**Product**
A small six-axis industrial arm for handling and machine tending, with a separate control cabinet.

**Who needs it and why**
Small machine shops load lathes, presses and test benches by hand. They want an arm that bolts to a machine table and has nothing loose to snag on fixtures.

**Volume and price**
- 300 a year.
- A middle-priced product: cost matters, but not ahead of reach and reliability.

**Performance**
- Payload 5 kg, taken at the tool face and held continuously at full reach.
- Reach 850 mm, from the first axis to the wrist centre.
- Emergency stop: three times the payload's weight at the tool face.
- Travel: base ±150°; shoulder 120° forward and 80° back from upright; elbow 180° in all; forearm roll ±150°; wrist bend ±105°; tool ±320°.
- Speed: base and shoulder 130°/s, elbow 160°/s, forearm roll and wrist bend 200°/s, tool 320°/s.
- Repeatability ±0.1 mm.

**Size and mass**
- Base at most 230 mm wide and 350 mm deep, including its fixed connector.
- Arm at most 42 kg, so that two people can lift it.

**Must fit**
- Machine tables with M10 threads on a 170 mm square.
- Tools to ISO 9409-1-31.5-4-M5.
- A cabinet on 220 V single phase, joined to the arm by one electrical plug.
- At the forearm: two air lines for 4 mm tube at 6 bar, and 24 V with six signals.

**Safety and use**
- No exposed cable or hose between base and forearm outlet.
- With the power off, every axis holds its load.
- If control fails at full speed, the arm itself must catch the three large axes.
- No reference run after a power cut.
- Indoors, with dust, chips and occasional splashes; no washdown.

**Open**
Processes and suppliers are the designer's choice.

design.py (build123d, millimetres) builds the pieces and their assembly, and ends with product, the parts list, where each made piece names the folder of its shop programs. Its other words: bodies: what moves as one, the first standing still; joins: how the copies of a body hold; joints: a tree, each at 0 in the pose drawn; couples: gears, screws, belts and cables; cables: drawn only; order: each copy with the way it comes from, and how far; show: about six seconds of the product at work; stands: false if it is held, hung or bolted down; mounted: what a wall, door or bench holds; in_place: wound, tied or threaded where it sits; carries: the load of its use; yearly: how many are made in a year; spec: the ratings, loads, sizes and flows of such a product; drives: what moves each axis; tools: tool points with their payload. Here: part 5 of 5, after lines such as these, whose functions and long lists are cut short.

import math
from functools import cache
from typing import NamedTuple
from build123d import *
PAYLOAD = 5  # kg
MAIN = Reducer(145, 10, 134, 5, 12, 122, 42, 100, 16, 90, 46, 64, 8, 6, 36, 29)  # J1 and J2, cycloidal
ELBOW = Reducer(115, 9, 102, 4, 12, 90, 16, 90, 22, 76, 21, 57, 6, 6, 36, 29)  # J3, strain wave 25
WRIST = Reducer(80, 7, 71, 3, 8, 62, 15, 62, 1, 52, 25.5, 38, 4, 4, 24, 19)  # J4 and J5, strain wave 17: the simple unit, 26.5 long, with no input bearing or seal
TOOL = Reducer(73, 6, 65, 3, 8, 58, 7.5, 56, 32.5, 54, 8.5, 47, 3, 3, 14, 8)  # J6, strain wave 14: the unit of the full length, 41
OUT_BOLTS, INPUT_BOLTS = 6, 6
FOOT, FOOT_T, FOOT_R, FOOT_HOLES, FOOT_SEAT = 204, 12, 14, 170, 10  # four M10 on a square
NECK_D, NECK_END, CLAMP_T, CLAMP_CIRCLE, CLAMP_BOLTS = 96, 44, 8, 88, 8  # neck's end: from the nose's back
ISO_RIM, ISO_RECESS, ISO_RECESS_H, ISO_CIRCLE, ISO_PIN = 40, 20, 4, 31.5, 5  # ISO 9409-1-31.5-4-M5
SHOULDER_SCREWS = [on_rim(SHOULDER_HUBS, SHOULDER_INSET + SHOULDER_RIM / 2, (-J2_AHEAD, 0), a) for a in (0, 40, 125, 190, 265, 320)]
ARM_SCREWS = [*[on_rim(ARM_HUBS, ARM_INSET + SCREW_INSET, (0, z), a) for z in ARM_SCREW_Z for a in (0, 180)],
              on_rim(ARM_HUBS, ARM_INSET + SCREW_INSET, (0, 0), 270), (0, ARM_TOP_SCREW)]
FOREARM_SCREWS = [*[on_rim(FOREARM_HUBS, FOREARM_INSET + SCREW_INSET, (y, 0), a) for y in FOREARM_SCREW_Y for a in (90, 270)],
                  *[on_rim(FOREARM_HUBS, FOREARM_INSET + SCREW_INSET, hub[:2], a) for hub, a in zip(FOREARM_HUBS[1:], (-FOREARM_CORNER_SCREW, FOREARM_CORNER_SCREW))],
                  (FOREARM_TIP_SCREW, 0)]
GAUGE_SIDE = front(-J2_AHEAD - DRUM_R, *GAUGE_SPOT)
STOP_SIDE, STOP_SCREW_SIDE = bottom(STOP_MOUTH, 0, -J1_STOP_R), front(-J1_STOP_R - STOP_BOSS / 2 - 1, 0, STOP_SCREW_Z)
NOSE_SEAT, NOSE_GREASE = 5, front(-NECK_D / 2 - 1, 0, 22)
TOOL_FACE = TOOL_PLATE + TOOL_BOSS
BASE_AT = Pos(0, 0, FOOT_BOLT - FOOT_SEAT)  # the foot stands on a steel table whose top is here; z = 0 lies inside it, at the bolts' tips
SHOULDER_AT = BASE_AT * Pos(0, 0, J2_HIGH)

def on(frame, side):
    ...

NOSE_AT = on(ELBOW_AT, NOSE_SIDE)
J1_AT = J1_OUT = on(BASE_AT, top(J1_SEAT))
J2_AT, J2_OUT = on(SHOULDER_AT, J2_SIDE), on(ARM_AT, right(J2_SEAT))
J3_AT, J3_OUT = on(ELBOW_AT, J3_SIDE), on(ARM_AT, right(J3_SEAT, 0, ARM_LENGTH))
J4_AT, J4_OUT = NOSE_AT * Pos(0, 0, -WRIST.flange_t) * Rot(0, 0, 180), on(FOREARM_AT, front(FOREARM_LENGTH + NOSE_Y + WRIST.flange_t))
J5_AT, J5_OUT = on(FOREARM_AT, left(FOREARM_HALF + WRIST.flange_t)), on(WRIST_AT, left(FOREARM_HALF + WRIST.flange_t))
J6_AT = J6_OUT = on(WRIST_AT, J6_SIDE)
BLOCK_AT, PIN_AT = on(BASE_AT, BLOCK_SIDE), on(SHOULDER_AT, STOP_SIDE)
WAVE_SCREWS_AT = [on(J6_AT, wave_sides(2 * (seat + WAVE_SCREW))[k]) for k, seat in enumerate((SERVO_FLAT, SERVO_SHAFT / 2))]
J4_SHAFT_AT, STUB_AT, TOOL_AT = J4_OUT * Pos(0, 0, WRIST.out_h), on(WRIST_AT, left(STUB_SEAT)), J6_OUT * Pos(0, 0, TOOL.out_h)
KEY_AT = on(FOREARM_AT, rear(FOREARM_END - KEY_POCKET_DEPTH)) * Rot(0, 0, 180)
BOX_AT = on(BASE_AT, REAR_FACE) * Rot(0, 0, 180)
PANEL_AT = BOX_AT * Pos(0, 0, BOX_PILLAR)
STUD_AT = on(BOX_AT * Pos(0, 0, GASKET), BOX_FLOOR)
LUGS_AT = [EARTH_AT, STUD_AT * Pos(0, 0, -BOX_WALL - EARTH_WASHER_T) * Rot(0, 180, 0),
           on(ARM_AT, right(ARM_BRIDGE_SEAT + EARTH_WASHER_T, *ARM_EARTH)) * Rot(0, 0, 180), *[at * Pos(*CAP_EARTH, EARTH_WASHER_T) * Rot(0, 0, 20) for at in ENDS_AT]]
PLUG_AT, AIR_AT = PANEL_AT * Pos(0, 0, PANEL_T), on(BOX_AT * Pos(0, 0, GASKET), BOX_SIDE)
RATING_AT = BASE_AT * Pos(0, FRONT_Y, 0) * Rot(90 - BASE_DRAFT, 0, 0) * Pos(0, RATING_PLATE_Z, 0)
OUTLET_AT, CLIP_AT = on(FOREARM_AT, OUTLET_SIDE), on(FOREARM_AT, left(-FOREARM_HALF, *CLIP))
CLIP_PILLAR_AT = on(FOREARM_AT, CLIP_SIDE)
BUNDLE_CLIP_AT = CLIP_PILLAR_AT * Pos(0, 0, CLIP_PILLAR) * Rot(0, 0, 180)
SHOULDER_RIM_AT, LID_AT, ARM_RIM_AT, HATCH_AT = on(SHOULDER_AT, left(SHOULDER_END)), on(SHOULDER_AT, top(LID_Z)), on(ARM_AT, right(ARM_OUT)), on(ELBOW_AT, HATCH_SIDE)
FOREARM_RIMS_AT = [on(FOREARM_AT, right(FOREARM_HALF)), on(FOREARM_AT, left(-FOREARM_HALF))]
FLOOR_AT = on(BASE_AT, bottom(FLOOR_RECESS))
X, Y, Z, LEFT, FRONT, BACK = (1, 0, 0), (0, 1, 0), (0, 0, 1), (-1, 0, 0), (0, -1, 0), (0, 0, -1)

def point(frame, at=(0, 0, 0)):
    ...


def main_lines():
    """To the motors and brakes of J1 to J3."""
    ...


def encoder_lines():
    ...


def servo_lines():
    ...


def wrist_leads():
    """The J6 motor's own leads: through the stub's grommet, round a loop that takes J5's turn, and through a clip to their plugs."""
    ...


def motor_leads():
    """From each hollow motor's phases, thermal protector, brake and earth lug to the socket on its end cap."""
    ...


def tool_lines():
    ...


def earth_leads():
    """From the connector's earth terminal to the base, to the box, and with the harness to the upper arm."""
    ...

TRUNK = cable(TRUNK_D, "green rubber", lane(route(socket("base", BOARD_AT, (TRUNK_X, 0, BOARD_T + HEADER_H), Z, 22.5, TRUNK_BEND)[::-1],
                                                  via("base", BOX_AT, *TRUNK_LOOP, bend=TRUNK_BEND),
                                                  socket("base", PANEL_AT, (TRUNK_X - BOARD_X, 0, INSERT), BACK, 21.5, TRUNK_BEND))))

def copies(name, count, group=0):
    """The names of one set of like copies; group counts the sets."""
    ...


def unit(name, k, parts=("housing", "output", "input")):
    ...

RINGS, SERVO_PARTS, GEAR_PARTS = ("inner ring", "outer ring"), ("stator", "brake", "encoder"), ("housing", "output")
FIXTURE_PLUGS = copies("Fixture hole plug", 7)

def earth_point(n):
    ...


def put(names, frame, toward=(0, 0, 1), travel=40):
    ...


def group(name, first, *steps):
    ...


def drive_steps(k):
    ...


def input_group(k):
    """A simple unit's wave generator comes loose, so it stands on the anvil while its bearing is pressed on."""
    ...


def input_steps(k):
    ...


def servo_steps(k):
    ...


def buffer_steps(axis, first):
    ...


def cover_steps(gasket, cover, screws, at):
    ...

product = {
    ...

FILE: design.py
    # The cabinet (220 V single phase, 2 kVA) is left out. It holds the main breaker and a fuse for each rail, and its two-channel stop circuit takes
    # the power off all six drives and the brakes. All rails pass Connector-1, where each phase of J2 has two contacts:
    #   motors    three phases of 200 V and earth from drives 1 to 6; one orange cable each, of PUR and with thin fluoropolymer insulation:
    #             J2 4.8 A (14 A peak) in 4 x 0.75 mm2; J1 and J3 2.8 A (8 A peak) in 4 x 0.5; J4 and J5 1.1 A and J6 0.7 A in 4 x 0.25.
    #             They end in the motor connectors (J1 to J3), the servos' sockets (J4, J5) and a wrist connector (J6)
    #   brakes    24 V from each drive's brake output: 0.4 A to J1, J2 and J3 by a grey cable of 4 x 0.14 mm2 and a grey lead from the motor connector;
    #             0.3 A to J4, J5 and J6 by a pair in their orange cables, of 0.08 mm2 in that of J6
    #   thermal   24 V, 10 mA from the over-temperature inputs of drives 1 to 3, which then stop; the other pair of the grey cable, and two yellow leads
    #             to the stator. Drives 4 to 6 stop on their encoders' overheat alarm
    #   encoders  5 V, 0.9 A from the cabinet's one encoder supply, and an RS-485 pair from each drive, by the green trunk to the battery board;
    #             from its six headers one green cable each, of three screened pairs of 0.08 mm2: 5 V, data and backup
    #   backup    3.6 V, 0.3 mA from the board's cell, through a diode and 220 ohms, to all six headers; it doesn't pass the connector
    #   screens   those of the six cables and the trunk meet on the board, whose first screw earths them to the base
    #   earth     from the connector's earth terminal by green-yellow leads of 1.5 mm2 to the base, the box and the upper arm; by a core in each orange cable
    #             to its motor's end cap or case, and so to the link that carries it
    #   tool      24 V, 2 A and six signals from the cabinet's I/O by the black cable to Tool socket-1; air at 6 bar by two blue tubes between the unions
    # That takes 67 of the 72 contacts: 21 phases, 12 brake, 6 thermal, 14 encoder, 8 tool, and between power and data a column of 6 earthed ones for the screens
    # The lines are torsion grade, for 360 degrees a metre and bends of 6 diameters. From tie to tie J1 has 568 mm (300 degrees a metre), J2 414 (270),
    # J3 356 (295) and J4 500 (340), and the tightest bend there is 6.9 diameters. The bundle is 21 across its braid, in sleeves of 25
    # A cable is drawn as one round strand up to its socket, without its cores and its plug, and the bundle without its braid
    "cables": [*main_lines(), *servo_lines(), *encoder_lines(), *wrist_leads(), *motor_leads(), *tool_lines(), *earth_leads(), TRUNK],
    # The belts are endless: they are looped over their pulleys while the motor plate is slid in, not wound
    # The lines to the forearm run inside the J4 belt. To change it, they are unplugged under the far forearm cover and the outlet plate, and drawn
    # back into the elbow one by one: a plug is 10.6 across its corners, and the J4 sleeve's bore 16
    "order": [
        *drive_steps(0), *drive_steps(1), *drive_steps(2),
        group("connector plate", "Connector plate-1", put("Connector-1", PANEL_AT), put(copies("Connector screw", 4), PANEL_AT)),
        group("box", "Connector box-1", put("Box earth screw-1", STUD_AT), *[put(name, LUGS_AT[1], travel=15) for name in (*earth_point(2), "Box earth nut-1")],
              put(copies("Air union", 2), AIR_AT), put(copies("Union nut", 2), AIR_AT, BACK)),

        group("base", "Base-1", put("Rating plate-1", RATING_AT), put("Stop block dowel-1", BASE_AT), put("Base plug-1", BASE_AT), put("Pad plug-1", BASE_AT, FRONT),
              *[put(name, BOX_AT) for name in (*earth_point(1), "Earth screw-1")], put(copies("Board pillar", 4), BOX_AT),
              put("Battery board-1", BOX_AT), put(copies("Board screw", 4), BOX_AT), put(copies("Box pillar", 4), BOX_AT)),
        {"put": ["@base"]}, put(copies("Foot bolt", 4), BASE_AT),  # on an open stand, until the harness is in and the bottom is closed
        put("@J1 drive", J1_AT, travel=170), put(copies("Cycloidal flange screw", MAIN.bolts), J1_AT, travel=70),
        put("Stop block-1", BLOCK_AT), put(copies("Stop block screw", 2), BLOCK_AT),
        group("shoulder", "Shoulder-1", put("Main dowel-1", J1_AT, BACK),  # the anvil reaches the floor through the top opening
              put("Stop pin-1", PIN_AT, travel=50), put("Stop buffer-1", PIN_AT), put("Stop pin screw-1", on(SHOULDER_AT, STOP_SCREW_SIDE))),
        put("@shoulder", J1_AT), put(copies("Output washer", OUT_BOLTS), J1_AT, travel=210), put(copies("Cycloidal output screw", OUT_BOLTS), J1_AT, travel=210),
        put("Cable guide-1", J1_AT, travel=210), put("@J2 drive", J2_AT, travel=200), put(copies("Cycloidal flange screw", MAIN.bolts, 1), J2_AT, travel=70),
        put("Gauge hole plug-1", on(SHOULDER_AT, GAUGE_SIDE)),
        group("upper arm", "Upper arm-1", put(["Main dowel-2", "Main dowel-3"], J2_AT, BACK),
              *buffer_steps("J2", 0), put(FIXTURE_PLUGS[:4], J2_AT, BACK), put("Ear plug-1", J2_AT, travel=70),
              put(["Cable bridge-4", "Cable bridge-5"], J2_AT, travel=70), put(copies("Bridge screw", 4), J2_AT, travel=70),
              *[put(name, J2_AT, travel=70) for name in (*earth_point(3), "Earth screw-2")]),
        put("@upper arm", J2_AT), put(copies("Output washer", OUT_BOLTS, 1), J2_AT, travel=90), put(copies("Cycloidal output screw", OUT_BOLTS, 1), J2_AT, travel=90),
        group("elbow", "Elbow housing-1", *buffer_steps("J3", 2), put(FIXTURE_PLUGS[4:], J3_AT, BACK),
              put("@J3 drive", J3_AT, travel=170), put(copies("Elbow flange screw", ELBOW.bolts), J3_AT),
              put(["Small dowel-4", "Small dowel-5"], NOSE_AT)),
        put("@elbow", J3_AT, BACK), put(copies("Elbow output screw", OUT_BOLTS), J3_AT, travel=90),
        put(["Cable guide-2", "Cable guide-3"], J2_AT, travel=90), servo_steps(0), servo_steps(1), input_group(0), input_group(1),
        group("J4 reducer", unit("Wrist reducer", 1, GEAR_PARTS), put("Small dowel-1", J4_AT), put("J4 sleeve-1", J4_AT, travel=70), put("J4 shaft-1", J4_AT),
              put(copies("Wrist output screw", OUT_BOLTS), J4_AT, travel=70), put("Small dowel-3", J4_AT),
              *input_steps(0), put("Sleeve bush-1", J4_AT, BACK)),
        group("clamp ring", "Clamp ring-1", put("J4 seal-1", NOSE_AT), put("J4 stop pin-1", NOSE_AT)),
        group("J4 drive", "J4 housing-1", put("@J4 reducer", NOSE_AT, BACK, 70), put(copies("Wrist flange screw", WRIST.bolts), NOSE_AT, BACK),
              put(unit("J4 bearing", 1, RINGS), NOSE_AT), put("@clamp ring", NOSE_AT),  # the bearing centres the reducer, whose screws are tightened after it
              put(copies("Clamp ring screw", CLAMP_BOLTS), NOSE_AT), put("Seal ring-1", NOSE_AT), put("Grease plug-1", on(NOSE_AT, NOSE_GREASE)),
              put("Motor block-1", NOSE_AT, BACK), put(copies("Motor block screw", 2), NOSE_AT, BACK),
              put("@J4 motor", NOSE_AT, BACK), {"put": ["J4 belt-1"], "in_place": "wound"}, put(copies("Motor plate washer", 2), NOSE_AT, BACK, 120),
              put(copies("Motor plate screw", 2), NOSE_AT, BACK, 120)),
        put("@J4 drive", NOSE_AT, travel=150), put(copies("J4 housing screw", 4), NOSE_AT, travel=70),
        group("J4 stop", "J4 stop key-1", put(copies("J4 buffer", 2), KEY_AT)), group("forearm", "Forearm-1", put("@J4 stop", KEY_AT)),
        put("@forearm", NOSE_AT), put(copies("Forearm screw", 5), NOSE_AT, travel=290), put("Root plug-1", NOSE_AT, travel=150),
        put("Wrist-1", NOSE_AT, travel=110),
        group("J5 reducer", unit("Wrist reducer", 2, GEAR_PARTS), put("Small dowel-2", J5_AT), *input_steps(1)),
        put("@J5 reducer", J5_AT, BACK), put(copies("Wrist flange screw", WRIST.bolts, 1), J5_AT, BACK),
        put(copies("Wrist output screw", OUT_BOLTS, 1), J5_AT, travel=110),
        group("stub", "Stub-1", put(unit("Stub bearing", 1, RINGS), STUB_AT), put("Circlip-1", STUB_AT)),
        group("J6 drive", unit("Tool reducer", 1), put(unit("Servo 50 W", 1, ("rotor", *SERVO_PARTS)), J6_AT, BACK),
              put(copies("Servo screw", 2, 2), J6_AT, BACK, 110), *[put(f"Wave generator screw-{k}", at) for k, at in enumerate(WAVE_SCREWS_AT, 1)]),
        group("tool flange", "Tool flange-1", put("Tool dowel-1", J6_AT, BACK)),
        put("@J6 drive", J6_AT, travel=140), put(copies("Tool reducer screw", TOOL.bolts), J6_AT), put("@tool flange", J6_AT),
        put(copies("Tool flange screw", OUT_BOLTS), J6_AT),
        put("@stub", STUB_AT), put(copies("Stub screw", 4), STUB_AT),  # its bearing centres the stub, whose screws are tightened after a swing of J5
        put("Stub grommet-1", STUB_AT),  # over the J6 motor's leads
        put("Clip pillar-1", CLIP_PILLAR_AT, travel=100),
        put("@J5 motor", J5_AT, BACK, 120), {"put": ["J5 belt-1"], "in_place": "wound"}, put(copies("Motor plate washer", 2, 1), J5_AT, BACK),
        put(copies("Motor plate screw", 2, 1), J5_AT, BACK),
        # The harness is drawn in from the base line by line, the thickest plugs first, and plugged here, while every opening is free
        put("Bundle clip-1", BUNDLE_CLIP_AT, travel=70), put("Bundle clip screw-1", BUNDLE_CLIP_AT, travel=70),
        put(copies("Wrist connector", 2), CLIP_AT), put(copies("Wrist connector screw", 2), CLIP_AT),
        put("Cable clip-1", CLIP_AT), put("Clip screw-1", CLIP_AT), {"put": copies("Cable tie", 5), "in_place": "tied"},
        put("Box gasket-1", BOX_AT, travel=90), put("@box", BOX_AT, travel=90),
        *cover_steps("Box gasket-2", "@connector plate", copies("Connector plate screw", 4), BOX_AT),
        *cover_steps("Bottom gasket-1", "Bottom plate-1", copies("Bottom plate screw", 4), FLOOR_AT),
        group("outlet", "Outlet plate-1", put([*copies("Air union", 2, 1), "Tool socket-1"], OUTLET_AT),
              put([*copies("Union nut", 2, 1), "Socket nut-1"], OUTLET_AT, BACK)),
        *cover_steps("Outlet gasket-1", "@outlet", copies("Outlet plate screw", 4), OUTLET_AT),
        *[step for k, at in enumerate(FOREARM_RIMS_AT) for step in cover_steps(f"Forearm gasket-{k + 1}", f"Forearm cover-{k + 1}",
            copies("Forearm cover screw", len(FOREARM_SCREWS), k), at)],
        *cover_steps("Elbow gasket-1", "Elbow lid-1", copies("Elbow lid screw", 4), HATCH_AT),
        *cover_steps("Arm gasket-1", "Arm cover-1", copies("Arm cover screw", len(ARM_SCREWS)), ARM_RIM_AT),
        *cover_steps("Lid gasket-1", "Shoulder lid-1", copies("Shoulder lid screw", 4), LID_AT),
        *cover_steps("Shoulder gasket-1", "Shoulder cover-1", copies("Shoulder cover screw", len(SHOULDER_SCREWS)), SHOULDER_RIM_AT),
    ],
    "show": [
        {"move": {"J1": -55, "J2": 38, "J3": -32, "J5": -6}, "seconds": 1.2},
        {"move": {"J1": -55, "J2": 5, "J3": -25, "J5": 20}, "seconds": 0.7},
        {"move": {"J1": 70, "J2": 14, "J3": -57, "J4": 96, "J5": 45, "J6": 180}, "seconds": 1.6},
        {"move": {"J1": 70, "J2": 30, "J3": -75, "J4": -84, "J5": -60, "J6": -200}, "seconds": 1.4},
        {"move": {"J1": 0, "J2": 0, "J3": 0, "J4": 0, "J5": 0, "J6": 0}, "seconds": 1.3},
    ],
    "stands": False,
    "mounted": ["Base-1", *copies("Foot bolt", 4)],  # the bolts go into the steel table that it stands on
    "carries": [{"on": ["Tool flange-1"], "newtons": round(9.81 * PAYLOAD)}],
    "spec": {
        "grams": 35000,
        "mates": [["Tool flange-1", f"PCD {ISO_CIRCLE}"], ["Base-1", f"holes {FOOT_HOLES}"]],
        "loads": [{"on": "Tool flange-1", "newtons": round(3 * 9.81 * PAYLOAD), "way": [0, 0, -1], "at": point(TOOL_AT, (0, 0, TOOL_FACE))}],  # the payload in an emergency stop
    },
}
